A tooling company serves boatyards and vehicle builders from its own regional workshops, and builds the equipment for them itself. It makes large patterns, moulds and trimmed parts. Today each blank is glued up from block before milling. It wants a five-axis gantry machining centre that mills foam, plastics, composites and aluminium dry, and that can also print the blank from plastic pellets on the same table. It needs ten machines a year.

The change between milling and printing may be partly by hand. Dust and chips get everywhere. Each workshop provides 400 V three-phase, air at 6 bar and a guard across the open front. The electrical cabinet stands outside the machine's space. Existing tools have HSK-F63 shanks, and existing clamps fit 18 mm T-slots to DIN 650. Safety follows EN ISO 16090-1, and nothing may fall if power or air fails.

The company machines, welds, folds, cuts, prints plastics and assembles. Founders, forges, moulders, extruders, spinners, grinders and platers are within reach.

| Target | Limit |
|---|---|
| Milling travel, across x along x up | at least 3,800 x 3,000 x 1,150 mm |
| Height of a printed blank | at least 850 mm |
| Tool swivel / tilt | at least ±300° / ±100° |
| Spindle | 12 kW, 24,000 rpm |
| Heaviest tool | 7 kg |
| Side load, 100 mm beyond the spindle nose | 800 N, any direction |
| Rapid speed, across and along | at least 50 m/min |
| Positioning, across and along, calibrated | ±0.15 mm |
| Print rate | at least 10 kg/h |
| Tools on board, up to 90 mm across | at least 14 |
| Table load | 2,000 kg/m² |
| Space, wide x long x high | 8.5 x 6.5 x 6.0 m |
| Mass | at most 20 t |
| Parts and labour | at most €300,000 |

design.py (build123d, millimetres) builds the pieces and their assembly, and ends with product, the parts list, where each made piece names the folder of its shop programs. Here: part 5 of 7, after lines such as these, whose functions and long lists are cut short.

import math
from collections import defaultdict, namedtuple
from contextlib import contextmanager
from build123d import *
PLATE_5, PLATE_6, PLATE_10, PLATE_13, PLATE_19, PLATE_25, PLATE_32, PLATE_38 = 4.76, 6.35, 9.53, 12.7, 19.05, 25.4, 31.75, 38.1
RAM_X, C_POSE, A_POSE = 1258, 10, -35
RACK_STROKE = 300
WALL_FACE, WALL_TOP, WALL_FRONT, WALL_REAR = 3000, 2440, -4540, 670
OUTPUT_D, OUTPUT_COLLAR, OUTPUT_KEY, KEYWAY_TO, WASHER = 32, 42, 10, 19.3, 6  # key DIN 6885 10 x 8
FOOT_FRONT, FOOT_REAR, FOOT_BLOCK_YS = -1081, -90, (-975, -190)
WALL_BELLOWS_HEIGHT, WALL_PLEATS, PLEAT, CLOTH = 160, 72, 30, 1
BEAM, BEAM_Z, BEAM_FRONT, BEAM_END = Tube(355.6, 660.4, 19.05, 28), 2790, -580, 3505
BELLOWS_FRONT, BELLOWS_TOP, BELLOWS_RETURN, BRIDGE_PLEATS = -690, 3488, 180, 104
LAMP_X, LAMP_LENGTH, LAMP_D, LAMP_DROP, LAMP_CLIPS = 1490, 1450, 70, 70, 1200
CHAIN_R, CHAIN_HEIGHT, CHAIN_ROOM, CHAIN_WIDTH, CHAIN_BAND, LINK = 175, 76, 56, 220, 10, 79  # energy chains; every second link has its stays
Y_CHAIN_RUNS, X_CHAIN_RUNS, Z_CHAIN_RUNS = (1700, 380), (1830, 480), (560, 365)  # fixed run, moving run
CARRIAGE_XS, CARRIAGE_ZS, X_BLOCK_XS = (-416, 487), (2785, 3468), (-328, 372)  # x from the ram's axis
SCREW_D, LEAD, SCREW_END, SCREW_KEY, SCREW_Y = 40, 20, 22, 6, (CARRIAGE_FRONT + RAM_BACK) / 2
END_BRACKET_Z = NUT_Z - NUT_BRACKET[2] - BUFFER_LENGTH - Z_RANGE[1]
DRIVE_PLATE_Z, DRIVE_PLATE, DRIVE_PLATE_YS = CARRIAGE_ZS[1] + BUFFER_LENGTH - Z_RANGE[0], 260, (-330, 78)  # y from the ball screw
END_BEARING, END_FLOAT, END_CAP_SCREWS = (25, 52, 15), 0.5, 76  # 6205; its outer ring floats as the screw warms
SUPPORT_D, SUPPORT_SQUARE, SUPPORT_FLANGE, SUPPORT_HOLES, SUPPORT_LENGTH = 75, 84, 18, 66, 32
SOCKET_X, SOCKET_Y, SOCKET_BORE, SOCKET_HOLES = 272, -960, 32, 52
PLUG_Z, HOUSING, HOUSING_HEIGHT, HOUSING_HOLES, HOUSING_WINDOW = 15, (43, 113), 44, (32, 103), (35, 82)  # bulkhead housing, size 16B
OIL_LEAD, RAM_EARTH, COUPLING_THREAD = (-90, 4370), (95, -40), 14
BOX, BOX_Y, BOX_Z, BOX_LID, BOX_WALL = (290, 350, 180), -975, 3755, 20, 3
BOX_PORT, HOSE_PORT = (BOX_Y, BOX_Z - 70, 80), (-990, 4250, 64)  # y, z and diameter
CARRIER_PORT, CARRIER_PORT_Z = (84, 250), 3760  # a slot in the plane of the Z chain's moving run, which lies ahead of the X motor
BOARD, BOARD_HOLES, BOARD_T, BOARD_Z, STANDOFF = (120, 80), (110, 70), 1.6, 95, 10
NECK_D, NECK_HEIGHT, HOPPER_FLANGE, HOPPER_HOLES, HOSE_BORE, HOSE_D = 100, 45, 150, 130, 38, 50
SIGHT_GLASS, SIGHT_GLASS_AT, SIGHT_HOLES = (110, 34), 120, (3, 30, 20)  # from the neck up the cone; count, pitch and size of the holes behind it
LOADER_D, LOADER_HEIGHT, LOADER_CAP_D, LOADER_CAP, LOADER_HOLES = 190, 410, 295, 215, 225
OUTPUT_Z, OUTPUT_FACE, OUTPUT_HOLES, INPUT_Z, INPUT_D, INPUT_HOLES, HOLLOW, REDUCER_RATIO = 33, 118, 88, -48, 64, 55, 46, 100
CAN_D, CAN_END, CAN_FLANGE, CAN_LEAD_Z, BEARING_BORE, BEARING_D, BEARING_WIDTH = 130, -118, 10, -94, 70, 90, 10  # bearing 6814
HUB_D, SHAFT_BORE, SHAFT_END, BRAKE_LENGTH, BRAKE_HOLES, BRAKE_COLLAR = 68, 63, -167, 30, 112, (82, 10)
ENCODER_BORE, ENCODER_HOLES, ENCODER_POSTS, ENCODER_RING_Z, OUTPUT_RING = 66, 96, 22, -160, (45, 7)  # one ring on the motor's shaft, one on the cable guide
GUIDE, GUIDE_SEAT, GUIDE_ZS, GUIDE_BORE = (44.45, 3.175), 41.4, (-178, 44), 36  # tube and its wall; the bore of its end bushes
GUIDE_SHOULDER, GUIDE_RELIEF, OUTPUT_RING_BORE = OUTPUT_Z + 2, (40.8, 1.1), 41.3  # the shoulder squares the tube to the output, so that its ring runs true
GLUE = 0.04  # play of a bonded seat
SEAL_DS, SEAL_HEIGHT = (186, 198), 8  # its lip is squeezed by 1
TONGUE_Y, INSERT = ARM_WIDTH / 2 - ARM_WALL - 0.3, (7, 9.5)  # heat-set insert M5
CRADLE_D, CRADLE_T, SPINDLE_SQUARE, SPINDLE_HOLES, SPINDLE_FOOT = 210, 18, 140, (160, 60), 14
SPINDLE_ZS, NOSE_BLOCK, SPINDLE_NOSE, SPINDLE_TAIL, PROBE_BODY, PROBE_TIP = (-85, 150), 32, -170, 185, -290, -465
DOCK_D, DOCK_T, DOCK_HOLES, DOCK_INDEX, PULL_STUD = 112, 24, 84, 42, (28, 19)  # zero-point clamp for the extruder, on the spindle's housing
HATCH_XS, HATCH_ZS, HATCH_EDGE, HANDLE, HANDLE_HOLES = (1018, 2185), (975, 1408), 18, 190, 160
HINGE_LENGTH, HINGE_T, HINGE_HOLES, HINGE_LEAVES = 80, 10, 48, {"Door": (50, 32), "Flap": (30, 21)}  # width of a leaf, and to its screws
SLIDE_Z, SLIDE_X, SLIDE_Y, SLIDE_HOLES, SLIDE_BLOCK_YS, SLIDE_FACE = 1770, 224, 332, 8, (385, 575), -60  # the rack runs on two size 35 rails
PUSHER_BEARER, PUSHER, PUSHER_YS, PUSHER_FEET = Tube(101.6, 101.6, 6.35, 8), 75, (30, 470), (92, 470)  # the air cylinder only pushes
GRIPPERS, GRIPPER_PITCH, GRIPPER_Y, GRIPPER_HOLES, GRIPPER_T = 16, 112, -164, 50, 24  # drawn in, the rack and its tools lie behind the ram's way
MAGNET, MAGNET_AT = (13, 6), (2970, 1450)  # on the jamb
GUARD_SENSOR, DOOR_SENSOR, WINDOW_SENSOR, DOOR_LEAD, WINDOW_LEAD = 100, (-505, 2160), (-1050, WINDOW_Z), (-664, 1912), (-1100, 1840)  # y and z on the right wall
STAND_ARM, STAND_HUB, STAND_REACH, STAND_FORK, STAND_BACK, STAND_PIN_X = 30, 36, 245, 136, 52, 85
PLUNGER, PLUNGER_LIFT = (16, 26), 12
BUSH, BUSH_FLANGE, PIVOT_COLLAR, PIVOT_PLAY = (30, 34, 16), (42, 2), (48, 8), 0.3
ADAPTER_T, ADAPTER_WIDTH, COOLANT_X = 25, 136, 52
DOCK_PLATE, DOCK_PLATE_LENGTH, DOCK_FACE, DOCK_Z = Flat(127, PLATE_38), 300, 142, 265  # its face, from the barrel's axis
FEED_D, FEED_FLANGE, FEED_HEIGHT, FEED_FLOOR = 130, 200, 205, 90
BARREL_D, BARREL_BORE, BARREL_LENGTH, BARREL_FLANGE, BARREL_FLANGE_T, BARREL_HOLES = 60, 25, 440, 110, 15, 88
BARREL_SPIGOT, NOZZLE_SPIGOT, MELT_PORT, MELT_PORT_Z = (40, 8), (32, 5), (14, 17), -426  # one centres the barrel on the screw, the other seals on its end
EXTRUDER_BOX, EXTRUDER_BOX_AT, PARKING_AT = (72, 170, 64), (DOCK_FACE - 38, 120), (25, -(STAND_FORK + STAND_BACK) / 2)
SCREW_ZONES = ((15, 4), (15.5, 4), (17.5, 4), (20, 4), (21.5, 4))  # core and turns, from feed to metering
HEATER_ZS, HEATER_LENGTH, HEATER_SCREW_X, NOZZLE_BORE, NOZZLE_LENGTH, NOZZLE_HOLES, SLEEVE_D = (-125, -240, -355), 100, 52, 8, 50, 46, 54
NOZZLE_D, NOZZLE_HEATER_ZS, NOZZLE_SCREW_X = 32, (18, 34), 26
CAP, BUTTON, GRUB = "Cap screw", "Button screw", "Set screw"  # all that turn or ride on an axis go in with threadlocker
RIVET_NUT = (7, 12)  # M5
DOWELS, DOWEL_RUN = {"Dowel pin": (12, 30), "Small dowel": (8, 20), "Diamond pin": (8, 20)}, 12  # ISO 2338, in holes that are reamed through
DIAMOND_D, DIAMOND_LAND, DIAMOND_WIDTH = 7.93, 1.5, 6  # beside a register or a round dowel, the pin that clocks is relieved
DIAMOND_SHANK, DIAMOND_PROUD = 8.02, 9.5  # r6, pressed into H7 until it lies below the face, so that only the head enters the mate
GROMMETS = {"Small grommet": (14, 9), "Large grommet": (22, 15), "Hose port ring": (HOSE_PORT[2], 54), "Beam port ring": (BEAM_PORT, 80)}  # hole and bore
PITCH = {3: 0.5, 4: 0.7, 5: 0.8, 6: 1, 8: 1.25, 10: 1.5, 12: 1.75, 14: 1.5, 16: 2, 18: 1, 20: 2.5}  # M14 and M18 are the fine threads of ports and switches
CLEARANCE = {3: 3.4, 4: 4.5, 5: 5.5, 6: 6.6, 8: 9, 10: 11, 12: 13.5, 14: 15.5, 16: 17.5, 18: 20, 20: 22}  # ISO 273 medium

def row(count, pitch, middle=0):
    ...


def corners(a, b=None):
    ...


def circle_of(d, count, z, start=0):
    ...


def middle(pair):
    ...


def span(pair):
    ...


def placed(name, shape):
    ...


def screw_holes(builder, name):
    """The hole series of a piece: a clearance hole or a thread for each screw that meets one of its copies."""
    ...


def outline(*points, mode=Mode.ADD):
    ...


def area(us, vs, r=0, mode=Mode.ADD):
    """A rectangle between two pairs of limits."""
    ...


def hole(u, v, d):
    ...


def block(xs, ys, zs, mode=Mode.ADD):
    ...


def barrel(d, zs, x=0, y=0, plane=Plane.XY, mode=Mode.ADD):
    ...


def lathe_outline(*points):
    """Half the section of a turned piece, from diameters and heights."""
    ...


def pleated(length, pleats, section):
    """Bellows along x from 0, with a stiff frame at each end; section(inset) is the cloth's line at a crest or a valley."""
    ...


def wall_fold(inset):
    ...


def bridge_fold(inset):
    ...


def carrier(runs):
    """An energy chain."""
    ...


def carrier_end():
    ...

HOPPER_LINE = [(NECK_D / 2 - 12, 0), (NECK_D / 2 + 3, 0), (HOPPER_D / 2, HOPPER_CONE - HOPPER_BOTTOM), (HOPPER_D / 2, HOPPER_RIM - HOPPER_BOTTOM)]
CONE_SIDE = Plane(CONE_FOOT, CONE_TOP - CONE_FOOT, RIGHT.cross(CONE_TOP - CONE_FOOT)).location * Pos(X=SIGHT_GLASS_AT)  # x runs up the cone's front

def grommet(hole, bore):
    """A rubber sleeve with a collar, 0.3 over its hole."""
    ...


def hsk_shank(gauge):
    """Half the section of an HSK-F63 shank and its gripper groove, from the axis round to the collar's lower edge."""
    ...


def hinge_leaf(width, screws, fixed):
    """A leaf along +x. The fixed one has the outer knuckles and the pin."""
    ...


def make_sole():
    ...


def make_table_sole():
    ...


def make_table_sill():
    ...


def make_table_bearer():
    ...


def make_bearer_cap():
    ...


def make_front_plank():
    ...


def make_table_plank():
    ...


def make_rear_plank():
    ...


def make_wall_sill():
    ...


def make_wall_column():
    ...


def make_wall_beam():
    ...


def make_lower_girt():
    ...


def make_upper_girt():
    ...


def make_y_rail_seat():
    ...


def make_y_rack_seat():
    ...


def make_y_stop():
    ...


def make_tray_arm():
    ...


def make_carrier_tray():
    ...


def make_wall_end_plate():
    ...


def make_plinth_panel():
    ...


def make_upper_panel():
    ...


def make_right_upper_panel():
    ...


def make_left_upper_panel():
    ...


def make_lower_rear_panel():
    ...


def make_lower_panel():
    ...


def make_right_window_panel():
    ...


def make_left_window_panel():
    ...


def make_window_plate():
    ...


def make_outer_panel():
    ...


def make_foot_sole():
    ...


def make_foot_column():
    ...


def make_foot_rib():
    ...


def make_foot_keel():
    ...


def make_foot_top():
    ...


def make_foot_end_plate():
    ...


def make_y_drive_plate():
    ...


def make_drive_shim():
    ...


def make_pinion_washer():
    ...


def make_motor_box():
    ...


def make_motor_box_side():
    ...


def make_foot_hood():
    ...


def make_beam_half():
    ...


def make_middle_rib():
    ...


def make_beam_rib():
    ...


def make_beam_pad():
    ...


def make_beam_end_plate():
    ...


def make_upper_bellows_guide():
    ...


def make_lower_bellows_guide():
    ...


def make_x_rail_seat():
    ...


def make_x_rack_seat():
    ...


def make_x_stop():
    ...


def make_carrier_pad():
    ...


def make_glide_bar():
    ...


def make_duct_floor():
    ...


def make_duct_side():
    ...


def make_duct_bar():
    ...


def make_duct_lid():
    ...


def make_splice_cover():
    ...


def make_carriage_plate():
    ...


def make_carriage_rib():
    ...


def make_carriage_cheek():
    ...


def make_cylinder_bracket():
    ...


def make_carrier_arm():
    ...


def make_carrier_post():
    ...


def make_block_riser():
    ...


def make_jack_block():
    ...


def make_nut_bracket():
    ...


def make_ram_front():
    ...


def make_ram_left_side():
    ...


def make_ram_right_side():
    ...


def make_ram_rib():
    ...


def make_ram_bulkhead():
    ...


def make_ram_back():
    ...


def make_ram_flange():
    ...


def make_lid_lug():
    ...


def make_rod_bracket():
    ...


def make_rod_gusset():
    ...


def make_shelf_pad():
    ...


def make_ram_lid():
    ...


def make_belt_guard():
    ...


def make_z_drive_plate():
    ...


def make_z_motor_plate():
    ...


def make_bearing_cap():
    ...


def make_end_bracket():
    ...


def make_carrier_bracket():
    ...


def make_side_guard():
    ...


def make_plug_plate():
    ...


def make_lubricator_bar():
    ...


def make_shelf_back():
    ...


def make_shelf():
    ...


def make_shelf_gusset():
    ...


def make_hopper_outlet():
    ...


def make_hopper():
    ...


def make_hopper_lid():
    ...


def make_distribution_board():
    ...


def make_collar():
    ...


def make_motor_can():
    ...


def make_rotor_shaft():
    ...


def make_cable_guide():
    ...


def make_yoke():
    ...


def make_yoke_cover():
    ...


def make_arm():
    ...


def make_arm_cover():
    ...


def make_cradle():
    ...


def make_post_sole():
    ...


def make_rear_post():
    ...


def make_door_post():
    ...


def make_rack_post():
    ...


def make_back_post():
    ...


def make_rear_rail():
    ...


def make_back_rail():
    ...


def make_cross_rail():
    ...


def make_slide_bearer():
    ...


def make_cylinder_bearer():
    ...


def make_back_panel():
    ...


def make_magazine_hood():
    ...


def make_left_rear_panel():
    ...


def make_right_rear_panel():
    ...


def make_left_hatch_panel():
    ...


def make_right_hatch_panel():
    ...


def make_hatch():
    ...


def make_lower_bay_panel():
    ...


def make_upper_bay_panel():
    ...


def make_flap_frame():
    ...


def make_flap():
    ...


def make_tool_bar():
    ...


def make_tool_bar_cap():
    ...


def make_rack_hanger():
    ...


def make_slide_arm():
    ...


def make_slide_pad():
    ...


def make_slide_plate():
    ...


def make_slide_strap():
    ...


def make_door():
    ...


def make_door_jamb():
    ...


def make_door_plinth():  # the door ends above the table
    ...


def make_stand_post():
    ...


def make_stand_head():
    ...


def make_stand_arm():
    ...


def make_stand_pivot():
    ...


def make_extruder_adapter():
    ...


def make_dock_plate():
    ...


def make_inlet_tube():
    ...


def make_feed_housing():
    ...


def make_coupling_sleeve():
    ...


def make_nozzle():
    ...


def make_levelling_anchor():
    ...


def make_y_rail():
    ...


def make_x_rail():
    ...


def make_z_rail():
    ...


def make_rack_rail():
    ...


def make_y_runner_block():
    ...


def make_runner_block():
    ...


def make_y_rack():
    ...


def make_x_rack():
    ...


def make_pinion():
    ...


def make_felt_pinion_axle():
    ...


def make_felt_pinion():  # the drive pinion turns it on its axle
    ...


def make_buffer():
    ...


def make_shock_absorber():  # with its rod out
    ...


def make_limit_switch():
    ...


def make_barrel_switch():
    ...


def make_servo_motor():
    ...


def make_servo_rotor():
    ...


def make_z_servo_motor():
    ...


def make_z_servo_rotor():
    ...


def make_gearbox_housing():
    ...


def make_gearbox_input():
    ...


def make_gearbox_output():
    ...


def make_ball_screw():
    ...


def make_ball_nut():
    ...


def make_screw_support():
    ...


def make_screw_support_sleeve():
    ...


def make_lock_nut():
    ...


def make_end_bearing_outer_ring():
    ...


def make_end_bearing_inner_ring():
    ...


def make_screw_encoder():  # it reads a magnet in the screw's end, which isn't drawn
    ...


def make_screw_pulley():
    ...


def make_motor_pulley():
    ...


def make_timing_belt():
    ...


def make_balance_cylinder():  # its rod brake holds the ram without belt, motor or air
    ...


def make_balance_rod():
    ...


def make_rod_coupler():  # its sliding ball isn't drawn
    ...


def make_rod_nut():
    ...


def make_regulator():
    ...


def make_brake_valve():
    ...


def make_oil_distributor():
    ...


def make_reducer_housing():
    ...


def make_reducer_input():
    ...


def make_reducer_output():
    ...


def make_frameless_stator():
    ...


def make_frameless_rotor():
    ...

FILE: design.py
def make_rotor_bearing_outer_ring():
    with BuildPart() as part:
        barrel(BEARING_D, (0, BEARING_WIDTH))
        barrel(80.1, (0, BEARING_WIDTH), mode=Mode.SUBTRACT)
    return part.part


def make_rotor_bearing_inner_ring():
    with BuildPart() as part:
        barrel(80, (0, BEARING_WIDTH))
        barrel(BEARING_BORE, (0, BEARING_WIDTH), mode=Mode.SUBTRACT)
    return part.part


def make_brake_coil():
    with BuildPart() as part:
        barrel(CAN_D, (-BRAKE_LENGTH, 0))
        barrel(84, (-BRAKE_LENGTH, 0), mode=Mode.SUBTRACT)
        barrel(102, (-10.2, -5.8), mode=Mode.SUBTRACT)
        screw_holes(part, "Brake coil")
    return part.part


def make_brake_disc():
    with BuildPart() as part:
        end = -BRAKE_LENGTH - BRAKE_COLLAR[1] - 1
        barrel(78, (end, END_FLOAT))
        barrel(100, (-10, -6))
        barrel(BRAKE_COLLAR[0], (end, end + BRAKE_COLLAR[1]))
        barrel(HUB_D, (end, END_FLOAT), mode=Mode.SUBTRACT)
        screw_holes(part, "Brake disc")
    return part.part


def make_encoder_board():
    with BuildPart() as part:
        barrel(ENCODER_HOLES + 8, (-ENCODER_POSTS, BOARD_T - ENCODER_POSTS))
        barrel(OUTPUT_RING[0] + 12, (-ENCODER_POSTS - 6, -ENCODER_POSTS))  # reads the output ring
        for x, y, _ in circle_of(ENCODER_HOLES, 3, 0):
            barrel(7, (-ENCODER_POSTS, 0), x, y)
        block((-8, 8), (36, 46), (-ENCODER_POSTS - 6, -ENCODER_POSTS))  # socket
        barrel(OUTPUT_RING[0] + 1.5, (-ENCODER_POSTS - 6, 0), mode=Mode.SUBTRACT)
        screw_holes(part, "Encoder board")
    return part.part


def make_encoder_ring():
    with BuildPart() as part:
        barrel(82, (-6, 0))
        barrel(ENCODER_BORE, (-6, 0), mode=Mode.SUBTRACT)
    return part.part


def make_output_ring():
    with BuildPart() as part:
        barrel(OUTPUT_RING[0], (0, OUTPUT_RING[1]))
        barrel(OUTPUT_RING_BORE, (0, OUTPUT_RING[1]), mode=Mode.SUBTRACT)
    return part.part


def make_guide_bush():
    with BuildPart() as part:
        barrel(41, (0, 3))
        barrel(GUIDE[0] - 2 * GUIDE[1] + 0.04, (-8, 0))
        barrel(GUIDE_BORE, (-8, 3), mode=Mode.SUBTRACT)
        fillet(part.edges().group_by(Axis.Z)[-1].sort_by(SortBy.RADIUS)[0], 2)
    return part.part


def make_threaded_insert():
    with BuildPart() as part:
        barrel(INSERT[0] + 0.04, (-INSERT[1], 0))
        screw_holes(part, "Threaded insert")
    return part.part


def make_face_seal():
    with BuildPart() as part:
        with BuildSketch(Plane.XZ):
            lathe_outline((SEAL_DS[0], 0), (SEAL_DS[1], 0), (SEAL_DS[1], 3), (SEAL_DS[0] + 6, 3), (SEAL_DS[1], SEAL_HEIGHT), (SEAL_DS[1] - 3, SEAL_HEIGHT), (SEAL_DS[0], 3))
        revolve(axis=Axis.Z)
    return part.part


def make_spindle_body():
    with BuildPart() as part:
        half = SPINDLE_SQUARE / 2
        block((-half, half), (-half, half), SPINDLE_ZS)
        chamfer(part.edges().filter_by(Axis.Z).group_by(Axis.X)[-1], 10)
        block((-half, SPINDLE_FOOT - half), row(2, SPINDLE_HOLES[0] + 22), row(2, SPINDLE_HOLES[1] + 30))
        block((-45, 45), (-half - 3, -half), (-60, 120))  # cover of the terminals
        barrel(OUTPUT_HOLES + 16, (-half, 8 - half), plane=Plane.YZ, mode=Mode.SUBTRACT)
        barrel(50, (-half, 28 - half), plane=Plane.YZ, mode=Mode.SUBTRACT)  # where its leads and hoses come out
        barrel(70.6, SPINDLE_ZS, mode=Mode.SUBTRACT)
        screw_holes(part, "Spindle body")
    return part.part


def make_spindle_nose():
    with BuildPart() as part:
        with BuildSketch(Plane.XY.offset(SPINDLE_ZS[0])):
            RectangleRounded(SPINDLE_SQUARE - 2, SPINDLE_SQUARE + 10, 10)
        extrude(amount=-NOSE_BLOCK)
        barrel(104, (SPINDLE_NOSE + 22, SPINDLE_ZS[0] - NOSE_BLOCK))
        barrel(86, (SPINDLE_NOSE + 6, SPINDLE_NOSE + 22))
        barrel(63.1, (SPINDLE_NOSE, SPINDLE_ZS[0]), mode=Mode.SUBTRACT)
    return part.part


def make_spindle_cap():
    with BuildPart() as part:
        with BuildSketch(Plane.XY.offset(SPINDLE_ZS[1])):
            RectangleRounded(SPINDLE_SQUARE - 20, SPINDLE_SQUARE - 16, 25)
        extrude(amount=SPINDLE_TAIL - SPINDLE_ZS[1])
        fillet(part.edges().group_by(Axis.Z)[-1], 10)
    return part.part


def make_spindle_shaft():
    with BuildPart() as part:
        barrel(70, (SPINDLE_ZS[0] + 0.1, SPINDLE_ZS[1] - 0.1))
        barrel(63, (SPINDLE_NOSE, SPINDLE_ZS[0] + 0.1))
        barrel(38, (SPINDLE_NOSE, SPINDLE_NOSE + 26), mode=Mode.SUBTRACT)  # HSK-F63
    return part.part


def make_dock():
    with BuildPart() as part:
        barrel(DOCK_D, (0, DOCK_T))
        chamfer(part.edges().sort_by(Axis.Z)[-1], 1)
        barrel(PULL_STUD[0] + 0.02, (DOCK_T - PULL_STUD[1] - 1, DOCK_T), mode=Mode.SUBTRACT)
        barrel(DOWELS["Dowel pin"][0] + 0.04, (DOCK_T - 12, DOCK_T), 0, -DOCK_INDEX, mode=Mode.SUBTRACT)
        with Locations(circle_of(DOCK_HOLES, 4, DOCK_T, 45)):
            CounterBoreHole(CLEARANCE[8] / 2, 7.5, 9)
    return part.part


def make_touch_probe():
    with BuildPart() as part:
        with BuildSketch(Plane.XZ):
            lathe_outline(*hsk_shank(SPINDLE_NOSE), *((d, SPINDLE_NOSE - z) for d, z in ((48, 26), (48, 40), (62, 44), (62, 95))), (34, PROBE_BODY), (0, PROBE_BODY))
        revolve(axis=Axis.Z)
    return part.part


def make_probe_stylus():
    with BuildPart() as part:
        barrel(10, (PROBE_TIP, PROBE_BODY))
        with Locations((0, 0, PROBE_TIP)):
            Sphere(8)
    return part.part


# ================================================================ bought: covers, carriers and fittings
def make_left_bridge_bellows():
    with BuildPart() as part:
        add(pleated(BEAM_END + RAM_X + CARRIAGE_XS[0], BRIDGE_PLEATS, bridge_fold))
    return part.part


def make_right_bridge_bellows():
    with BuildPart() as part:
        add(pleated(BEAM_END - RAM_X - CARRIAGE_XS[1], BRIDGE_PLEATS, bridge_fold))
    return part.part


def make_front_wall_bellows():
    with BuildPart() as part:
        add(pleated(FOOT_FRONT - WALL_FRONT, WALL_PLEATS, wall_fold))
    return part.part


def make_rear_wall_bellows():
    with BuildPart() as part:
        add(pleated(WALL_REAR - FOOT_REAR, WALL_PLEATS, wall_fold))
    return part.part


def make_y_carrier():
    with BuildPart() as part:
        add(carrier(Y_CHAIN_RUNS))
    return part.part


def make_y_carrier_end():
    with BuildPart() as part:
        add(carrier_end())
    return part.part


def make_x_carrier():
    with BuildPart() as part:
        add(carrier(X_CHAIN_RUNS))
    return part.part


def make_x_carrier_end():
    with BuildPart() as part:
        add(carrier_end())
    return part.part


def make_z_carrier():
    with BuildPart() as part:
        add(carrier(Z_CHAIN_RUNS))
    return part.part


def make_z_carrier_end():
    with BuildPart() as part:
        add(carrier_end())
    return part.part


def make_base_connector():
    with BuildPart() as part:
        block(row(2, 224), row(2, 160), (0, 5))
        block(row(2, CHAIN_WIDTH), row(2, 110), (5, 90))
        for x in row(3, 54):
            barrel(40, (55, 85), x, 48, Plane.XZ)
        screw_holes(part, "Base connector")
    return part.part


def make_lamp():
    with BuildPart() as part:
        barrel(LAMP_D, row(2, LAMP_LENGTH), 0, -LAMP_DROP, Plane.YZ)
        for x in row(2, LAMP_LENGTH - 30):
            barrel(LAMP_D + 8, row(2, 30, x), 0, -LAMP_DROP, Plane.YZ)
        for x in row(2, LAMP_CLIPS):
            block(row(2, 24, x), row(2, 30), (-LAMP_DROP, 0))
            block(row(2, 24, x), row(2, 130), (-3, 0))
        screw_holes(part, "Lamp")
    return part.part


def make_terminal_box():
    with BuildPart() as part:
        block(row(2, BOX[0]), row(2, BOX[1]), (0, BOX[2]))
        fillet(part.edges().filter_by(Axis.Z), 5)
        block(row(2, BOX[0] - 2 * BOX_WALL), row(2, BOX[1] - 2 * BOX_WALL), (BOX_WALL, BOX[2]), Mode.SUBTRACT)
        for u, v in corners(BOX[0] - 24, BOX[1] - 24):
            block(row(2, 18, u), row(2, 18, v), (BOX[2] - 25, BOX[2]))
        for u, v in corners(*BOARD_HOLES):
            barrel(7, (0, BOX_WALL + STANDOFF), u, BOARD_Z + v)
        barrel(BOX_PORT[2], (0, BOX_WALL), 0, BOX_PORT[1] - BOX_Z, mode=Mode.SUBTRACT)
        barrel(24, (-BOX[1] / 2 - 20, -BOX[1] / 2), 0, BOX[2] / 2, Plane.XZ)  # gland
        barrel(11, (-BOX[1] / 2 - 20, BOX_WALL - BOX[1] / 2), 0, BOX[2] / 2, Plane.XZ, Mode.SUBTRACT)
        screw_holes(part, "Terminal box")
    return part.part


def make_terminal_box_lid():
    with BuildPart() as part:
        block(row(2, BOX[0] + 4), row(2, BOX[1] + 4), (0, BOX_LID))
        fillet(part.edges().filter_by(Axis.Z), 7)
        block(row(2, BOX[0] - 44), row(2, BOX[1] - 2 * BOX_WALL), (0, BOX_LID - 2), Mode.SUBTRACT)
        screw_holes(part, "Terminal box lid")
    return part.part


def make_extruder_socket():
    with BuildPart() as part:
        block(row(2, HOUSING[0]), row(2, HOUSING[1]), (0, 5))
        block(row(2, HOUSING[0]), row(2, HOUSING_HOLES[1] - 10), (5, HOUSING_HEIGHT))
        fillet(part.edges().group_by(Axis.Z)[-1], 5)
        block((HOUSING[0] / 2, 30), row(2, 40), (14, 36))  # lever
        screw_holes(part, "Extruder socket")
    return part.part


def make_quick_coupling():
    with BuildPart() as part:
        barrel(COUPLING_THREAD, (-21, 0))
        with BuildSketch():
            RegularPolygon(11, 6)
        extrude(amount=8)
        barrel(24, (8, 40))
        barrel(8, (-21, 40), mode=Mode.SUBTRACT)
    return part.part


def make_coupling_nut():
    with BuildPart() as part:
        with BuildSketch():
            RegularPolygon(11, 6)
            Circle(COUPLING_THREAD / 2, mode=Mode.SUBTRACT)
        extrude(amount=-14)
    return part.part


def make_lubricator_pump():
    with BuildPart() as part:
        block(row(2, 150), (-150, 0), (0, 4))
        block(row(2, 150), (-150, -40), (4, 105))
        block((-58, 8), (-142, -50), (105, 109))
        screw_holes(part, "Lubricator pump")
    return part.part


def make_lubricator_tank():
    with BuildPart() as part:
        block(row(2, 150), (-275, -150), (0, 105))
        fillet(part.edges().filter_by(Axis.Y), 12)
        for x in (-35, 10, 45):
            barrel(18, (275, 305), x, 55, Plane.XZ)
    return part.part


def make_lubricator_cap():
    with BuildPart() as part:
        barrel(50, (15, 40), 42, 70, Plane.XZ)
    return part.part


def make_hose_socket():
    with BuildPart() as part:
        with BuildSketch(Plane.XZ):
            lathe_outline((SOCKET_BORE, 0), (64, 0), (64, 85), (HOSE_BORE + 6, 95), (HOSE_BORE, 95), (HOSE_BORE, 128), (HOSE_BORE - 2, 130), (SOCKET_BORE, 130))
        revolve(axis=Axis.Z)
        screw_holes(part, "Hose socket")
    return part.part

def make_sight_glass():
    with BuildPart() as part:
        with BuildSketch(Plane.XZ):
            outline(*HOPPER_LINE[1:3], *((r + 6, z) for r, z in HOPPER_LINE[2:0:-1]))
        revolve(axis=Axis.Z)
        with BuildSketch(Plane(CONE_SIDE)):
            SlotOverall(*SIGHT_GLASS)
        extrude(amount=20, both=True, mode=Mode.INTERSECT)
    return part.part


def make_loader_body():
    with BuildPart() as part:
        with BuildSketch(Plane.XZ):
            lathe_outline((140, 0), (LOADER_HOLES + 20, 0), (LOADER_HOLES + 20, 5), (160, 5), (160, 150), (LOADER_D + 8, 155), (LOADER_D + 8, 175), (LOADER_D, 180), (LOADER_D, 340), (LOADER_CAP_D - 10, 380), (LOADER_CAP_D + 8, 385), (LOADER_CAP_D + 8, LOADER_HEIGHT), (LOADER_CAP_D - 20, LOADER_HEIGHT), (LOADER_CAP_D - 20, 385), (LOADER_D - 4, 345), (LOADER_D - 4, 180), (140, 140))
        revolve(axis=Axis.Z)
        barrel(HOSE_BORE, (LOADER_D / 2 - 3, LOADER_D / 2 + 60), 0, 250, Plane.YZ)
        barrel(HOSE_BORE - 4, (LOADER_D / 2 - 20, LOADER_D / 2 + 60), 0, 250, Plane.YZ, Mode.SUBTRACT)
        with Locations((0, 0, 365)):  # toggle clips
            with PolarLocations(LOADER_CAP_D / 2 + 9, 3, 5):
                Box(14, 22, 88)
        screw_holes(part, "Loader body")
    return part.part


def make_loader_cap():
    with BuildPart() as part:
        barrel(LOADER_CAP_D, (LOADER_HEIGHT, LOADER_HEIGHT + LOADER_CAP))
        fillet(part.edges().sort_by(Axis.Z)[-1], 25)
    return part.part


def make_loader_control_box():
    with BuildPart() as part:
        block((-LOADER_D / 2 - 100, -LOADER_D / 2), row(2, 130), (182, 338))
        fillet(part.edges().filter_by(Axis.Z), 8)
        block((-LOADER_D / 2 - 103, -LOADER_D / 2 - 100), row(2, 90), (240, 325))
    return part.part


def make_rack_cylinder():
    with BuildPart() as part:
        block(row(2, PUSHER), PUSHER_YS, row(2, PUSHER))
        block(row(2, PUSHER_FEET[0]), row(2, PUSHER_FEET[1] + 24, middle(PUSHER_YS)), (-PUSHER / 2, 6 - PUSHER / 2))
        barrel(63, row(2, RACK_STROKE + 30, -middle(PUSHER_YS)), plane=Plane.XZ, mode=Mode.SUBTRACT)
        for x in row(2, 36):
            barrel(16.1, (-middle(PUSHER_YS), 0), x, 0, Plane.XZ, Mode.SUBTRACT)
        screw_holes(part, "Rack cylinder")
    return part.part


def make_rack_cylinder_rods():
    with BuildPart() as part:
        piston = middle(PUSHER_YS) + RACK_STROKE / 2
        block(row(2, 60), (SLIDE_FACE - PLATE_13, SLIDE_FACE + 12), row(2, 36))
        for x in row(2, 36):
            barrel(16, (-piston, -SLIDE_FACE - 12), x, 0, Plane.XZ)
        barrel(62.9, row(2, 30, -piston), plane=Plane.XZ)
        screw_holes(part, "Rack cylinder rods")
    return part.part


def make_cylinder_switch():
    with BuildPart() as part:
        block(row(2, 8), row(2, 30), (0, 8))
    return part.part


def make_tool_gripper():
    with BuildPart() as part:
        with BuildSketch():
            area(row(2, 90), (-135, 20), 10)
            hole(0, -105, 55.2)
            area(row(2, 52), (-135, -105), mode=Mode.SUBTRACT)
        extrude(amount=GRIPPER_T)
        for z, way in ((GRIPPER_T / 2 + 1.8, 1), (GRIPPER_T / 2 - 1.8, -1)):  # a rib stays, for the groove of HSK-F63
            with BuildSketch(Plane.XY.offset(z)):
                with Locations((0, -105)):
                    Circle(63.2 / 2)
                area(row(2, 60), (-135, -105))
            extrude(amount=way * GRIPPER_T, mode=Mode.SUBTRACT)
        screw_holes(part, "Tool gripper")
    return part.part


def make_door_hinge_fixed_leaf():
    with BuildPart() as part:
        add(hinge_leaf(*HINGE_LEAVES["Door"], fixed=True))
    return part.part


def make_door_hinge_moving_leaf():
    with BuildPart() as part:
        add(hinge_leaf(*HINGE_LEAVES["Door"], fixed=False))
    return part.part


def make_flap_hinge_fixed_leaf():
    with BuildPart() as part:
        add(hinge_leaf(*HINGE_LEAVES["Flap"], fixed=True))
    return part.part


def make_flap_hinge_moving_leaf():
    with BuildPart() as part:
        add(hinge_leaf(*HINGE_LEAVES["Flap"], fixed=False))
    return part.part


def make_guard_sensor():
    with BuildPart() as part:
        block(row(2, 24), row(2, GUARD_SENSOR), (0, 4))
        block(row(2, 24), row(2, GUARD_SENSOR - 40), (4, 26))
        barrel(16, (12, 15), 0, 16, Plane.YZ)  # lens
        screw_holes(part, "Guard sensor")
    return part.part


def make_extruder_plug():
    with BuildPart() as part:
        block(row(2, HOUSING[0]), row(2, HOUSING_HOLES[1] - 10), (0, 60))
        fillet(part.edges().group_by(Axis.Z)[-1], 8)
        barrel(38, (60, 80))  # gland
    return part.part


def make_extruder_box():  # drawn solid
    with BuildPart() as part:
        block(row(2, EXTRUDER_BOX[0]), row(2, EXTRUDER_BOX[1]), (0, EXTRUDER_BOX[2]))
        fillet(part.edges().filter_by(Axis.Z), 5)
        with Locations([(EXTRUDER_BOX_AT[0] - DOCK_FACE + DOCK_PLATE.h / 2, v, EXTRUDER_BOX[2]) for v in row(2, EXTRUDER_BOX[1] - 50)]):
            CounterBoreHole(CLEARANCE[5] / 2, 5.5, EXTRUDER_BOX[2] - 5)
    return part.part


def make_handle():
    with BuildPart() as part:
        with BuildSketch(Plane.XZ):
            area(row(2, HANDLE), (-20, 50), 18)
            area(row(2, HANDLE - 60), (-20, 32), 10, Mode.SUBTRACT)
            area(row(2, HANDLE), (-20, 0), mode=Mode.SUBTRACT)
        extrude(amount=13, both=True)
        with Locations([(x, 0, 50) for x in row(2, HANDLE_HOLES)]):
            CounterBoreHole(CLEARANCE[5] / 2, 5.5, 40)
    return part.part


def make_stop_button_box():
    with BuildPart() as part:
        block(row(2, 76), row(2, 76), (0, 56))
        fillet(part.edges().filter_by(Axis.Z), 6)
        block(row(2, 24), row(2, 106), (0, 4))
        screw_holes(part, "Stop button box")
    return part.part


def make_stop_button():
    with BuildPart() as part:
        barrel(22, (56, 70))
        barrel(40, (70, 86))
        fillet(part.edges().sort_by(Axis.Z)[-1], 6)
    return part.part


def make_hose_hook():
    with BuildPart() as part:
        block(row(2, 20), row(2, 120), (0, 4))
        block(row(2, 20), (-36, -24), (4, 40))
        block(row(2, 20), (-36, 30), (30, 40))
        screw_holes(part, "Hose hook")
    return part.part


def make_door_latch():
    with BuildPart() as part:
        block((-105, -75), row(2, 56), (0, 4))
        block((-90, 0), row(2, 16), (0, 14))
        screw_holes(part, "Door latch")
    return part.part


def make_door_interlock():
    with BuildPart() as part:
        block(row(2, 36), row(2, 86), (0, 4))
        block(row(2, 36), row(2, 52), (4, 13))
        screw_holes(part, "Door interlock")
    return part.part


def make_dowel_pin():
    with BuildPart() as part:
        d, length = DOWELS["Dowel pin"]
        barrel(d, (0, length))
        chamfer(part.edges().filter_by(GeomType.CIRCLE), 1)
    return part.part


def make_small_dowel():
    with BuildPart() as part:
        d, length = DOWELS["Small dowel"]
        barrel(d, (0, length))
        chamfer(part.edges().filter_by(GeomType.CIRCLE), 0.8)
    return part.part


def make_diamond_pin():
    with BuildPart() as part:
        d, length = DOWELS["Diamond pin"]
        with BuildSketch(Plane.XZ):
            lathe_outline((0, 0), (DIAMOND_SHANK - 1.6, 0), (DIAMOND_SHANK, 0.8), (DIAMOND_SHANK, length / 2), (DIAMOND_D, length / 2), (DIAMOND_D, length - 1.5), (DIAMOND_D - 1.6, length), (0, length))
        revolve(axis=Axis.Z)
        with BuildSketch(Plane.XY.offset(length / 2)):
            for side in (-1, 1):
                outline(*((side * x / 2, y / 2) for x, y in ((DIAMOND_LAND, d), (DIAMOND_WIDTH, 0), (DIAMOND_LAND, -d), (2 * d, -d), (2 * d, d))))
        extrude(amount=length / 2, mode=Mode.SUBTRACT)
    return part.part


def make_door_magnet():
    with BuildPart() as part:
        barrel(MAGNET[0] - GLUE, (-MAGNET[1], 0))
    return part.part


def make_rivet_nut():
    with BuildPart() as part:
        barrel(RIVET_NUT[0] + 0.04, (-RIVET_NUT[1], 0))
        screw_holes(part, "Rivet nut")
    return part.part


def make_small_grommet():
    with BuildPart() as part:
        grommet(*GROMMETS["Small grommet"])
    return part.part


def make_large_grommet():
    with BuildPart() as part:
        grommet(*GROMMETS["Large grommet"])
    return part.part


def make_hose_port_ring():
    with BuildPart() as part:
        grommet(*GROMMETS["Hose port ring"])
    return part.part


def make_carrier_port_ring():
    with BuildPart() as part:
        for grow, zs, mode in ((8, (0, 3), Mode.ADD), (0.3, (-6, 0), Mode.ADD), (-10, (-6, 3), Mode.SUBTRACT)):
            with BuildSketch(Plane.XY.offset(zs[0])):
                RectangleRounded(CARRIER_PORT[1] + grow, CARRIER_PORT[0] + grow, 25 + grow / 2)
            extrude(amount=span(zs), mode=mode)
    return part.part


def make_beam_port_ring():
    with BuildPart() as part:
        grommet(*GROMMETS["Beam port ring"])
    return part.part


def make_stand_bush():
    with BuildPart() as part:
        barrel(BUSH_FLANGE[0], (0, BUSH_FLANGE[1]))
        barrel(BUSH[1] + 0.06, (BUSH_FLANGE[1] - BUSH[2], 0))
        barrel(BUSH[0] + 0.02, (-BUSH[2], BUSH[2]), mode=Mode.SUBTRACT)
    return part.part


def make_plunger_body():
    with BuildPart() as part:
        barrel(PLUNGER[0], (-PLUNGER[1], 0))
        with BuildSketch():
            RegularPolygon(11, 6)
        extrude(amount=12)
        barrel(8.04, (-PLUNGER[1], 12), mode=Mode.SUBTRACT)
        barrel(11.2, (-14, PLUNGER_LIFT - 10), mode=Mode.SUBTRACT)
    return part.part


def make_plunger_pin():
    with BuildPart() as part:
        barrel(7.96, (-STAND_ARM - PLUNGER_LIFT + 1, 13))
        barrel(11, (-14, -10))
        barrel(30, (13, 30))
        fillet(part.edges().sort_by(Axis.Z)[-1], 5)
    return part.part


def make_pull_stud():
    with BuildPart() as part:
        d, length = PULL_STUD
        with BuildSketch(Plane.XZ):
            lathe_outline((0, -20), (12, -20), (12, 0), (d, 0), (d, 4), (d - 9, 7), (d - 9, 11), (d - 2, 14), (d - 8, length), (0, length))
        revolve(axis=Axis.Z)
    return part.part


def make_barrel():
    with BuildPart() as part:
        barrel(BARREL_D, (-BARREL_LENGTH, 0))
        barrel(BARREL_FLANGE, (-BARREL_FLANGE_T, 0))
        barrel(BARREL_SPIGOT[0] - 0.03, (0, ADAPTER_T + BARREL_SPIGOT[1]))
        barrel(BARREL_BORE, (-BARREL_LENGTH, ADAPTER_T + BARREL_SPIGOT[1]), mode=Mode.SUBTRACT)
        barrel(NOZZLE_SPIGOT[0], (-BARREL_LENGTH, NOZZLE_SPIGOT[1] - BARREL_LENGTH), mode=Mode.SUBTRACT)
        screw_holes(part, "Barrel")
    return part.part


def make_extruder_screw():
    with BuildPart() as part:
        z = FEED_HEIGHT - 135
        with BuildSketch(Plane.XZ):
            lathe_outline((0, 0), (OUTPUT_D - 0.02, 0), (OUTPUT_D - 0.02, 35), (BARREL_BORE, 38), (BARREL_BORE, z), (0, z))
        revolve(axis=Axis.Z)
        block((0, KEYWAY_TO - 0.3), row(2, OUTPUT_KEY - 0.02), (2, 32))
        for core, turns in SCREW_ZONES:
            with BuildSketch(mode=Mode.PRIVATE) as section:
                Circle(BARREL_BORE / 2 - 0.1)
                outline((0, 0), (BARREL_BORE, -10), (BARREL_BORE, 10), mode=Mode.INTERSECT)
                Circle(core / 2)
            add(Pos(Z=z) * Solid.extrude_linear_with_rotation(section.sketch.face(), (0, 0, 0), (0, 0, turns * BARREL_BORE), turns * 360))
            z += turns * BARREL_BORE
    return part.part


def make_heater_band():
    with BuildPart() as part:
        barrel(BARREL_D + 24, row(2, HEATER_LENGTH))
        barrel(BARREL_D, row(2, HEATER_LENGTH), mode=Mode.SUBTRACT)
        block((BARREL_D / 2 + 6, BARREL_D / 2 + 32), row(2, 28), row(2, 50))  # lugs
        block((-BARREL_D / 2 - 24, -BARREL_D / 2 - 10), row(2, 30), row(2, 50))  # terminals
        block((0, BARREL_D + 10), row(2, 4), row(2, HEATER_LENGTH), Mode.SUBTRACT)
        barrel(CLEARANCE[6], (0, 20), HEATER_SCREW_X, 0, Plane.XZ, Mode.SUBTRACT)
        screw_holes(part, "Heater band")
    return part.part


def make_nozzle_heater():
    with BuildPart() as part:
        barrel(NOZZLE_D + 10, NOZZLE_HEATER_ZS)
        block((NOZZLE_D / 2, NOZZLE_SCREW_X + 5), row(2, 14), NOZZLE_HEATER_ZS)  # lugs
        barrel(NOZZLE_D, NOZZLE_HEATER_ZS, mode=Mode.SUBTRACT)
        block((0, NOZZLE_D), row(2, 2), NOZZLE_HEATER_ZS, Mode.SUBTRACT)
        barrel(CLEARANCE[4], (0, 10), NOZZLE_SCREW_X, middle(NOZZLE_HEATER_ZS), Plane.XZ, Mode.SUBTRACT)
        screw_holes(part, "Nozzle heater")
    return part.part


def make_rupture_disc():
    with BuildPart() as part:
        barrel(MELT_PORT[0], (-MELT_PORT[1], 0))
        with BuildSketch():
            RegularPolygon(9.5, 6)
        extrude(amount=12)
        barrel(14, (12, 22))
        barrel(5, (1 - MELT_PORT[1], 22), mode=Mode.SUBTRACT)  # vent
    return part.part


def make_pressure_sensor():
    with BuildPart() as part:
        barrel(MELT_PORT[0], (-MELT_PORT[1], 0))
        with BuildSketch():
            RegularPolygon(9.5, 6)
        extrude(amount=12)
        barrel(14, (12, 45))
    return part.part


# ================================================================ words of the product
WHITE, WARM_GREY, GREY, DARK_GREY = "#dedbd4 paint", "#aaa69c paint", "#9a9c9b paint", "#55585a paint"
BLUE, BLACK, CLOTH_BLACK = "#4a74a4 paint", "#26272b paint", "#1f1e28 fabric"
STANDARDS = {CAP: "ISO4762", BUTTON: "ISO7380", GRUB: "ISO4026"}


def made(folder, material, finish):
    return {"folder": folder, "material": material, "finish": finish}


def bought(what, material, finish, grams, threads=None):
    return {"bought": what, "material": material, "finish": finish, "grams": grams, **({"threads": threads} if threads else {})}


def thread(male, d, pitch, start, end):
    return {"male": male, "d": d, "pitch": pitch, "from": [0, 0, start], "to": [0, 0, end]}


def stud(d, length):
    return thread(True, d, PITCH[d], 0, -length)


SCREW_THREADS = [thread(True, SCREW_D, LEAD, END_BRACKET_Z - DRIVE_PLATE_Z, -SUPPORT_FLANGE), thread(True, 30, 1.5, SUPPORT_LENGTH - 4, SUPPORT_LENGTH + 16)]


def cable(d, finish, *corners):
    """A cable by its corners (body, point), each bent to four diameters, or to the radius that a third number gives."""
    points = [Vector(corner[1]) for corner in corners]
    legs = [b - a for a, b in zip(points, points[1:])]
    reach = [0, *(max([*radius, 4 * d][0] * math.tan(math.radians(a.get_angle(b)) / 2), d) for (_, _, *radius), a, b in zip(corners[1:], legs, legs[1:])), 0]
    share = [min(1, leg.length / max(a + b, d)) for leg, a, b in zip(legs, reach, reach[1:])]
    through = [(corners[0][0], points[0], legs[0])]
    for k, (body, *_) in enumerate(corners[1:-1]):
        back = reach[k + 1] * min(share[k:k + 2])
        through += [(body, points[k + 1] + legs[j].normalized() * way * back, legs[j]) for j, way in ((k, -1), (k + 1, 1))]
    through.append((corners[-1][0], points[-1], legs[-1]))
    apart = [one for one, two in zip(through, through[1:]) if (two[1] - one[1]).length > 1] + through[-1:]
    return {"d": d, "finish": finish, "through": [[body, [round(c, 1) for c in at], [round(c, 3) for c in way.normalized()]] for body, at, way in apart]}


def on(body, *points, frame=Location(), r=None):
    return [(body, (frame * Pos(Vector(point))).position, *([r] if r else [])) for point in points]


def beside(corners, across, u, v):
    """A way that lies in one plane, moved u across that plane and v within it; its bends keep their centres."""
    legs = [(b[1] - a[1]).normalized() for a, b in zip(corners, corners[1:])]
    moved = []
    for (body, at, *radius), before, after in zip(corners, legs[:1] + legs, legs + legs[-1:]):
        a, b = across.cross(before), across.cross(after)
        moved.append((body, at + across * u + (a + b) * (v / (1 + a.dot(b))), *(r - math.copysign(1, a.dot(after)) * v for r in radius)))
    return moved


def bow(place, body):
    """The two corners of the way through a cable carrier."""
    return on(body, (CHAIN_R, 0, -CHAIN_R), (CHAIN_R, 0, CHAIN_R), frame=place, r=CHAIN_R)


def way_of(place, way):
    return (place * Pos(way)).position - place.position


if __name__ == "__main__":
    assembly = Compound(children=[
        *placed("Sole", make_sole()),  # Sole
        *placed("Table sole", make_table_sole()),  # Table sole
        *placed("Table sill", make_table_sill()),  # Table sill
        *placed("Table bearer", make_table_bearer()),  # Table bearer
        *placed("Bearer cap", make_bearer_cap()),  # Bearer cap
        *placed("Front plank", make_front_plank()),  # Front plank
        *placed("Table plank", make_table_plank()),  # Table plank
        *placed("Rear plank", make_rear_plank()),  # Rear plank
        *placed("Wall sill", make_wall_sill()),  # Wall sill
        *placed("Wall column", make_wall_column()),  # Wall column
        *placed("Wall beam", make_wall_beam()),  # Wall beam
        *placed("Lower girt", make_lower_girt()),  # Lower girt
        *placed("Upper girt", make_upper_girt()),  # Upper girt
        *placed("Y rail seat", make_y_rail_seat()),  # Y rail seat
        *placed("Y rack seat", make_y_rack_seat()),  # Y rack seat
        *placed("Y stop", make_y_stop()),  # Y stop
        *placed("Tray arm", make_tray_arm()),  # Tray arm
        *placed("Carrier tray", make_carrier_tray()),  # Carrier tray
        *placed("Wall end plate", make_wall_end_plate()),  # Wall end plate
        *placed("Plinth panel", make_plinth_panel()),  # Plinth panel
        *placed("Upper panel", make_upper_panel()),  # Upper panel
        *placed("Right upper panel", make_right_upper_panel()),  # Right upper panel
        *placed("Left upper panel", make_left_upper_panel()),  # Left upper panel
        *placed("Lower rear panel", make_lower_rear_panel()),  # Lower rear panel
        *placed("Lower panel", make_lower_panel()),  # Lower panel
        *placed("Right window panel", make_right_window_panel()),  # Right window panel
        *placed("Left window panel", make_left_window_panel()),  # Left window panel
        *placed("Window plate", make_window_plate()),  # Window plate
        *placed("Outer panel", make_outer_panel()),  # Outer panel
        *placed("Foot sole", make_foot_sole()),  # Foot sole
        *placed("Foot column", make_foot_column()),  # Foot column
        *placed("Foot rib", make_foot_rib()),  # Foot rib
        *placed("Foot keel", make_foot_keel()),  # Foot keel
        *placed("Foot top", make_foot_top()),  # Foot top
        *placed("Foot end plate", make_foot_end_plate()),  # Foot end plate
        *placed("Y drive plate", make_y_drive_plate()),  # Y drive plate
        *placed("Drive shim", make_drive_shim()),  # Drive shim
        *placed("Pinion washer", make_pinion_washer()),  # Pinion washer
        *placed("Motor box", make_motor_box()),  # Motor box
        *placed("Motor box side", make_motor_box_side()),  # Motor box side
        *placed("Foot hood", make_foot_hood()),  # Foot hood
        *placed("Beam half", make_beam_half()),  # Beam half
        *placed("Middle rib", make_middle_rib()),  # Middle rib
        *placed("Beam rib", make_beam_rib()),  # Beam rib
        *placed("Beam pad", make_beam_pad()),  # Beam pad
        *placed("Beam end plate", make_beam_end_plate()),  # Beam end plate
        *placed("Upper bellows guide", make_upper_bellows_guide()),  # Upper bellows guide
        *placed("Lower bellows guide", make_lower_bellows_guide()),  # Lower bellows guide
        *placed("X rail seat", make_x_rail_seat()),  # X rail seat
        *placed("X rack seat", make_x_rack_seat()),  # X rack seat
        *placed("X stop", make_x_stop()),  # X stop
        *placed("Carrier pad", make_carrier_pad()),  # Carrier pad
        *placed("Glide bar", make_glide_bar()),  # Glide bar
        *placed("Duct floor", make_duct_floor()),  # Duct floor
        *placed("Duct side", make_duct_side()),  # Duct side
        *placed("Duct bar", make_duct_bar()),  # Duct bar
        *placed("Duct lid", make_duct_lid()),  # Duct lid
        *placed("Splice cover", make_splice_cover()),  # Splice cover
        *placed("Carriage plate", make_carriage_plate()),  # Carriage plate
        *placed("Carriage rib", make_carriage_rib()),  # Carriage rib
        *placed("Carriage cheek", make_carriage_cheek()),  # Carriage cheek
        *placed("Cylinder bracket", make_cylinder_bracket()),  # Cylinder bracket
        *placed("Carrier arm", make_carrier_arm()),  # Carrier arm
        *placed("Carrier post", make_carrier_post()),  # Carrier post
        *placed("Block riser", make_block_riser()),  # Block riser
        *placed("Jack block", make_jack_block()),  # Jack block
        *placed("Nut bracket", make_nut_bracket()),  # Nut bracket
        *placed("Ram front", make_ram_front()),  # Ram front
        *placed("Ram left side", make_ram_left_side()),  # Ram left side
        *placed("Ram right side", make_ram_right_side()),  # Ram right side
        *placed("Ram rib", make_ram_rib()),  # Ram rib
        *placed("Ram bulkhead", make_ram_bulkhead()),  # Ram bulkhead
        *placed("Ram back", make_ram_back()),  # Ram back
        *placed("Ram flange", make_ram_flange()),  # Ram flange
        *placed("Lid lug", make_lid_lug()),  # Lid lug
        *placed("Rod bracket", make_rod_bracket()),  # Rod bracket
        *placed("Rod gusset", make_rod_gusset()),  # Rod gusset
        *placed("Shelf pad", make_shelf_pad()),  # Shelf pad
        *placed("Ram lid", make_ram_lid()),  # Ram lid
        *placed("Belt guard", make_belt_guard()),  # Belt guard
        *placed("Z drive plate", make_z_drive_plate()),  # Z drive plate
        *placed("Z motor plate", make_z_motor_plate()),  # Z motor plate
        *placed("Bearing cap", make_bearing_cap()),  # Bearing cap
        *placed("End bracket", make_end_bracket()),  # End bracket
        *placed("Carrier bracket", make_carrier_bracket()),  # Carrier bracket
        *placed("Side guard", make_side_guard()),  # Side guard
        *placed("Plug plate", make_plug_plate()),  # Plug plate
        *placed("Lubricator bar", make_lubricator_bar()),  # Lubricator bar
        *placed("Shelf back", make_shelf_back()),  # Shelf back
        *placed("Shelf", make_shelf()),  # Shelf
        *placed("Shelf gusset", make_shelf_gusset()),  # Shelf gusset
        *placed("Hopper outlet", make_hopper_outlet()),  # Hopper outlet
        *placed("Hopper", make_hopper()),  # Hopper
        *placed("Hopper lid", make_hopper_lid()),  # Hopper lid
        *placed("Distribution board", make_distribution_board()),  # Distribution board
        *placed("Collar", make_collar()),  # Collar
        *placed("Motor can", make_motor_can()),  # Motor can
        *placed("Rotor shaft", make_rotor_shaft()),  # Rotor shaft
        *placed("Cable guide", make_cable_guide()),  # Cable guide
        *placed("Yoke", make_yoke()),  # Yoke
        *placed("Yoke cover", make_yoke_cover()),  # Yoke cover
        *placed("Arm", make_arm()),  # Arm
        *placed("Arm cover", make_arm_cover()),  # Arm cover
        *placed("Cradle", make_cradle()),  # Cradle
        *placed("Post sole", make_post_sole()),  # Post sole
        *placed("Rear post", make_rear_post()),  # Rear post
        *placed("Door post", make_door_post()),  # Door post
        *placed("Rack post", make_rack_post()),  # Rack post
        *placed("Back post", make_back_post()),  # Back post
        *placed("Rear rail", make_rear_rail()),  # Rear rail
        *placed("Back rail", make_back_rail()),  # Back rail
        *placed("Cross rail", make_cross_rail()),  # Cross rail
        *placed("Slide bearer", make_slide_bearer()),  # Slide bearer
        *placed("Cylinder bearer", make_cylinder_bearer()),  # Cylinder bearer
        *placed("Back panel", make_back_panel()),  # Back panel
        *placed("Magazine hood", make_magazine_hood()),  # Magazine hood
        *placed("Left rear panel", make_left_rear_panel()),  # Left rear panel
        *placed("Right rear panel", make_right_rear_panel()),  # Right rear panel
        *placed("Left hatch panel", make_left_hatch_panel()),  # Left hatch panel
        *placed("Right hatch panel", make_right_hatch_panel()),  # Right hatch panel
        *placed("Hatch", make_hatch()),  # Hatch
        *placed("Lower bay panel", make_lower_bay_panel()),  # Lower bay panel
        *placed("Upper bay panel", make_upper_bay_panel()),  # Upper bay panel
        *placed("Flap frame", make_flap_frame()),  # Flap frame
        *placed("Flap", make_flap()),  # Flap
        *placed("Tool bar", make_tool_bar()),  # Tool bar
        *placed("Tool bar cap", make_tool_bar_cap()),  # Tool bar cap
        *placed("Rack hanger", make_rack_hanger()),  # Rack hanger
        *placed("Slide arm", make_slide_arm()),  # Slide arm
        *placed("Slide pad", make_slide_pad()),  # Slide pad
        *placed("Slide plate", make_slide_plate()),  # Slide plate
        *placed("Slide strap", make_slide_strap()),  # Slide strap
        *placed("Door", make_door()),  # Door
        *placed("Door jamb", make_door_jamb()),  # Door jamb
        *placed("Door plinth", make_door_plinth()),  # Door plinth
        *placed("Stand post", make_stand_post()),  # Stand post
        *placed("Stand head", make_stand_head()),  # Stand head
        *placed("Stand arm", make_stand_arm()),  # Stand arm
        *placed("Stand pivot", make_stand_pivot()),  # Stand pivot
        *placed("Extruder adapter", make_extruder_adapter()),  # Extruder adapter
        *placed("Dock plate", make_dock_plate()),  # Dock plate
        *placed("Inlet tube", make_inlet_tube()),  # Inlet tube
        *placed("Feed housing", make_feed_housing()),  # Feed housing
        *placed("Coupling sleeve", make_coupling_sleeve()),  # Coupling sleeve
        *placed("Nozzle", make_nozzle()),  # Nozzle
        *placed("Levelling anchor", make_levelling_anchor()),  # Levelling anchor
        *placed("Y rail", make_y_rail()),  # Y rail
        *placed("X rail", make_x_rail()),  # X rail
        *placed("Z rail", make_z_rail()),  # Z rail
        *placed("Rack rail", make_rack_rail()),  # Rack rail
        *placed("Y runner block", make_y_runner_block()),  # Y runner block
        *placed("Runner block", make_runner_block()),  # Runner block
        *placed("Y rack", make_y_rack()),  # Y rack
        *placed("X rack", make_x_rack()),  # X rack
        *placed("Pinion", make_pinion()),  # Pinion
        *placed("Felt pinion axle", make_felt_pinion_axle()),  # Felt pinion axle
        *placed("Felt pinion", make_felt_pinion()),  # Felt pinion
        *placed("Buffer", make_buffer()),  # Buffer
        *placed("Shock absorber", make_shock_absorber()),  # Shock absorber
        *placed("Limit switch", make_limit_switch()),  # Limit switch
        *placed("Barrel switch", make_barrel_switch()),  # Barrel switch
        *placed("Servo motor", make_servo_motor()),  # Servo motor
        *placed("Servo rotor", make_servo_rotor()),  # Servo rotor
        *placed("Z servo motor", make_z_servo_motor()),  # Z servo motor
        *placed("Z servo rotor", make_z_servo_rotor()),  # Z servo rotor
        *placed("Gearbox housing", make_gearbox_housing()),  # Gearbox housing
        *placed("Gearbox input", make_gearbox_input()),  # Gearbox input
        *placed("Gearbox output", make_gearbox_output()),  # Gearbox output
        *placed("Ball screw", make_ball_screw()),  # Ball screw
        *placed("Ball nut", make_ball_nut()),  # Ball nut
        *placed("Screw support", make_screw_support()),  # Screw support
        *placed("Screw support sleeve", make_screw_support_sleeve()),  # Screw support sleeve
        *placed("Lock nut", make_lock_nut()),  # Lock nut
        *placed("End bearing outer ring", make_end_bearing_outer_ring()),  # End bearing outer ring
        *placed("End bearing inner ring", make_end_bearing_inner_ring()),  # End bearing inner ring
        *placed("Screw encoder", make_screw_encoder()),  # Screw encoder
        *placed("Screw pulley", make_screw_pulley()),  # Screw pulley
        *placed("Motor pulley", make_motor_pulley()),  # Motor pulley
        *placed("Timing belt", make_timing_belt()),  # Timing belt
        *placed("Balance cylinder", make_balance_cylinder()),  # Balance cylinder
        *placed("Balance rod", make_balance_rod()),  # Balance rod
        *placed("Rod coupler", make_rod_coupler()),  # Rod coupler
        *placed("Rod nut", make_rod_nut()),  # Rod nut
        *placed("Regulator", make_regulator()),  # Regulator
        *placed("Brake valve", make_brake_valve()),  # Brake valve
        *placed("Oil distributor", make_oil_distributor()),  # Oil distributor
        *placed("Reducer housing", make_reducer_housing()),  # Reducer housing
        *placed("Reducer input", make_reducer_input()),  # Reducer input
        *placed("Reducer output", make_reducer_output()),  # Reducer output
        *placed("Frameless stator", make_frameless_stator()),  # Frameless stator
        *placed("Frameless rotor", make_frameless_rotor()),  # Frameless rotor
        *placed("Rotor bearing outer ring", make_rotor_bearing_outer_ring()),  # Rotor bearing outer ring
        *placed("Rotor bearing inner ring", make_rotor_bearing_inner_ring()),  # Rotor bearing inner ring
        *placed("Brake coil", make_brake_coil()),  # Brake coil

        *placed("Brake disc", make_brake_disc()),  # Brake disc
        *placed("Encoder board", make_encoder_board()),  # Encoder board
        *placed("Encoder ring", make_encoder_ring()),  # Encoder ring
        *placed("Output ring", make_output_ring()),  # Output ring
        *placed("Guide bush", make_guide_bush()),  # Guide bush
        *placed("Threaded insert", make_threaded_insert()),  # Threaded insert
        *placed("Face seal", make_face_seal()),  # Face seal
        *placed("Spindle body", make_spindle_body()),  # Spindle body
        *placed("Spindle nose", make_spindle_nose()),  # Spindle nose
        *placed("Spindle cap", make_spindle_cap()),  # Spindle cap
        *placed("Spindle shaft", make_spindle_shaft()),  # Spindle shaft
        *placed("Dock", make_dock()),  # Dock
        *placed("Touch probe", make_touch_probe()),  # Touch probe
        *placed("Probe stylus", make_probe_stylus()),  # Probe stylus
        *placed("Left bridge bellows", make_left_bridge_bellows()),  # Left bridge bellows
        *placed("Right bridge bellows", make_right_bridge_bellows()),  # Right bridge bellows
        *placed("Front wall bellows", make_front_wall_bellows()),  # Front wall bellows
        *placed("Rear wall bellows", make_rear_wall_bellows()),  # Rear wall bellows
        *placed("Y carrier", make_y_carrier()),  # Y carrier
        *placed("Y carrier end", make_y_carrier_end()),  # Y carrier end
        *placed("X carrier", make_x_carrier()),  # X carrier
        *placed("X carrier end", make_x_carrier_end()),  # X carrier end
        *placed("Z carrier", make_z_carrier()),  # Z carrier
        *placed("Z carrier end", make_z_carrier_end()),  # Z carrier end
        *placed("Base connector", make_base_connector()),  # Base connector
        *placed("Lamp", make_lamp()),  # Lamp
        *placed("Terminal box", make_terminal_box()),  # Terminal box
        *placed("Terminal box lid", make_terminal_box_lid()),  # Terminal box lid
        *placed("Extruder socket", make_extruder_socket()),  # Extruder socket
        *placed("Quick coupling", make_quick_coupling()),  # Quick coupling
        *placed("Coupling nut", make_coupling_nut()),  # Coupling nut
        *placed("Lubricator pump", make_lubricator_pump()),  # Lubricator pump
        *placed("Lubricator tank", make_lubricator_tank()),  # Lubricator tank
        *placed("Lubricator cap", make_lubricator_cap()),  # Lubricator cap
        *placed("Hose socket", make_hose_socket()),  # Hose socket
        *placed("Sight glass", make_sight_glass()),  # Sight glass
        *placed("Loader body", make_loader_body()),  # Loader body
        *placed("Loader cap", make_loader_cap()),  # Loader cap
        *placed("Loader control box", make_loader_control_box()),  # Loader control box
        *placed("Rack cylinder", make_rack_cylinder()),  # Rack cylinder
        *placed("Rack cylinder rods", make_rack_cylinder_rods()),  # Rack cylinder rods
        *placed("Cylinder switch", make_cylinder_switch()),  # Cylinder switch
        *placed("Tool gripper", make_tool_gripper()),  # Tool gripper
        *placed("Door hinge fixed leaf", make_door_hinge_fixed_leaf()),  # Door hinge fixed leaf
        *placed("Door hinge moving leaf", make_door_hinge_moving_leaf()),  # Door hinge moving leaf
        *placed("Flap hinge fixed leaf", make_flap_hinge_fixed_leaf()),  # Flap hinge fixed leaf
        *placed("Flap hinge moving leaf", make_flap_hinge_moving_leaf()),  # Flap hinge moving leaf
        *placed("Guard sensor", make_guard_sensor()),  # Guard sensor
        *placed("Extruder plug", make_extruder_plug()),  # Extruder plug
        *placed("Extruder box", make_extruder_box()),  # Extruder box
        *placed("Handle", make_handle()),  # Handle
        *placed("Stop button box", make_stop_button_box()),  # Stop button box
        *placed("Stop button", make_stop_button()),  # Stop button
        *placed("Hose hook", make_hose_hook()),  # Hose hook
        *placed("Door latch", make_door_latch()),  # Door latch
        *placed("Door interlock", make_door_interlock()),  # Door interlock
        *placed("Dowel pin", make_dowel_pin()),  # Dowel pin
        *placed("Small dowel", make_small_dowel()),  # Small dowel
        *placed("Diamond pin", make_diamond_pin()),  # Diamond pin
        *placed("Door magnet", make_door_magnet()),  # Door magnet
        *placed("Rivet nut", make_rivet_nut()),  # Rivet nut
        *placed("Small grommet", make_small_grommet()),  # Small grommet
        *placed("Large grommet", make_large_grommet()),  # Large grommet
        *placed("Hose port ring", make_hose_port_ring()),  # Hose port ring
        *placed("Carrier port ring", make_carrier_port_ring()),  # Carrier port ring
        *placed("Beam port ring", make_beam_port_ring()),  # Beam port ring
        *placed("Stand bush", make_stand_bush()),  # Stand bush
        *placed("Plunger body", make_plunger_body()),  # Plunger body
        *placed("Plunger pin", make_plunger_pin()),  # Plunger pin
        *placed("Pull stud", make_pull_stud()),  # Pull stud
        *placed("Barrel", make_barrel()),  # Barrel
        *placed("Extruder screw", make_extruder_screw()),  # Extruder screw
        *placed("Heater band", make_heater_band()),  # Heater band
        *placed("Nozzle heater", make_nozzle_heater()),  # Nozzle heater
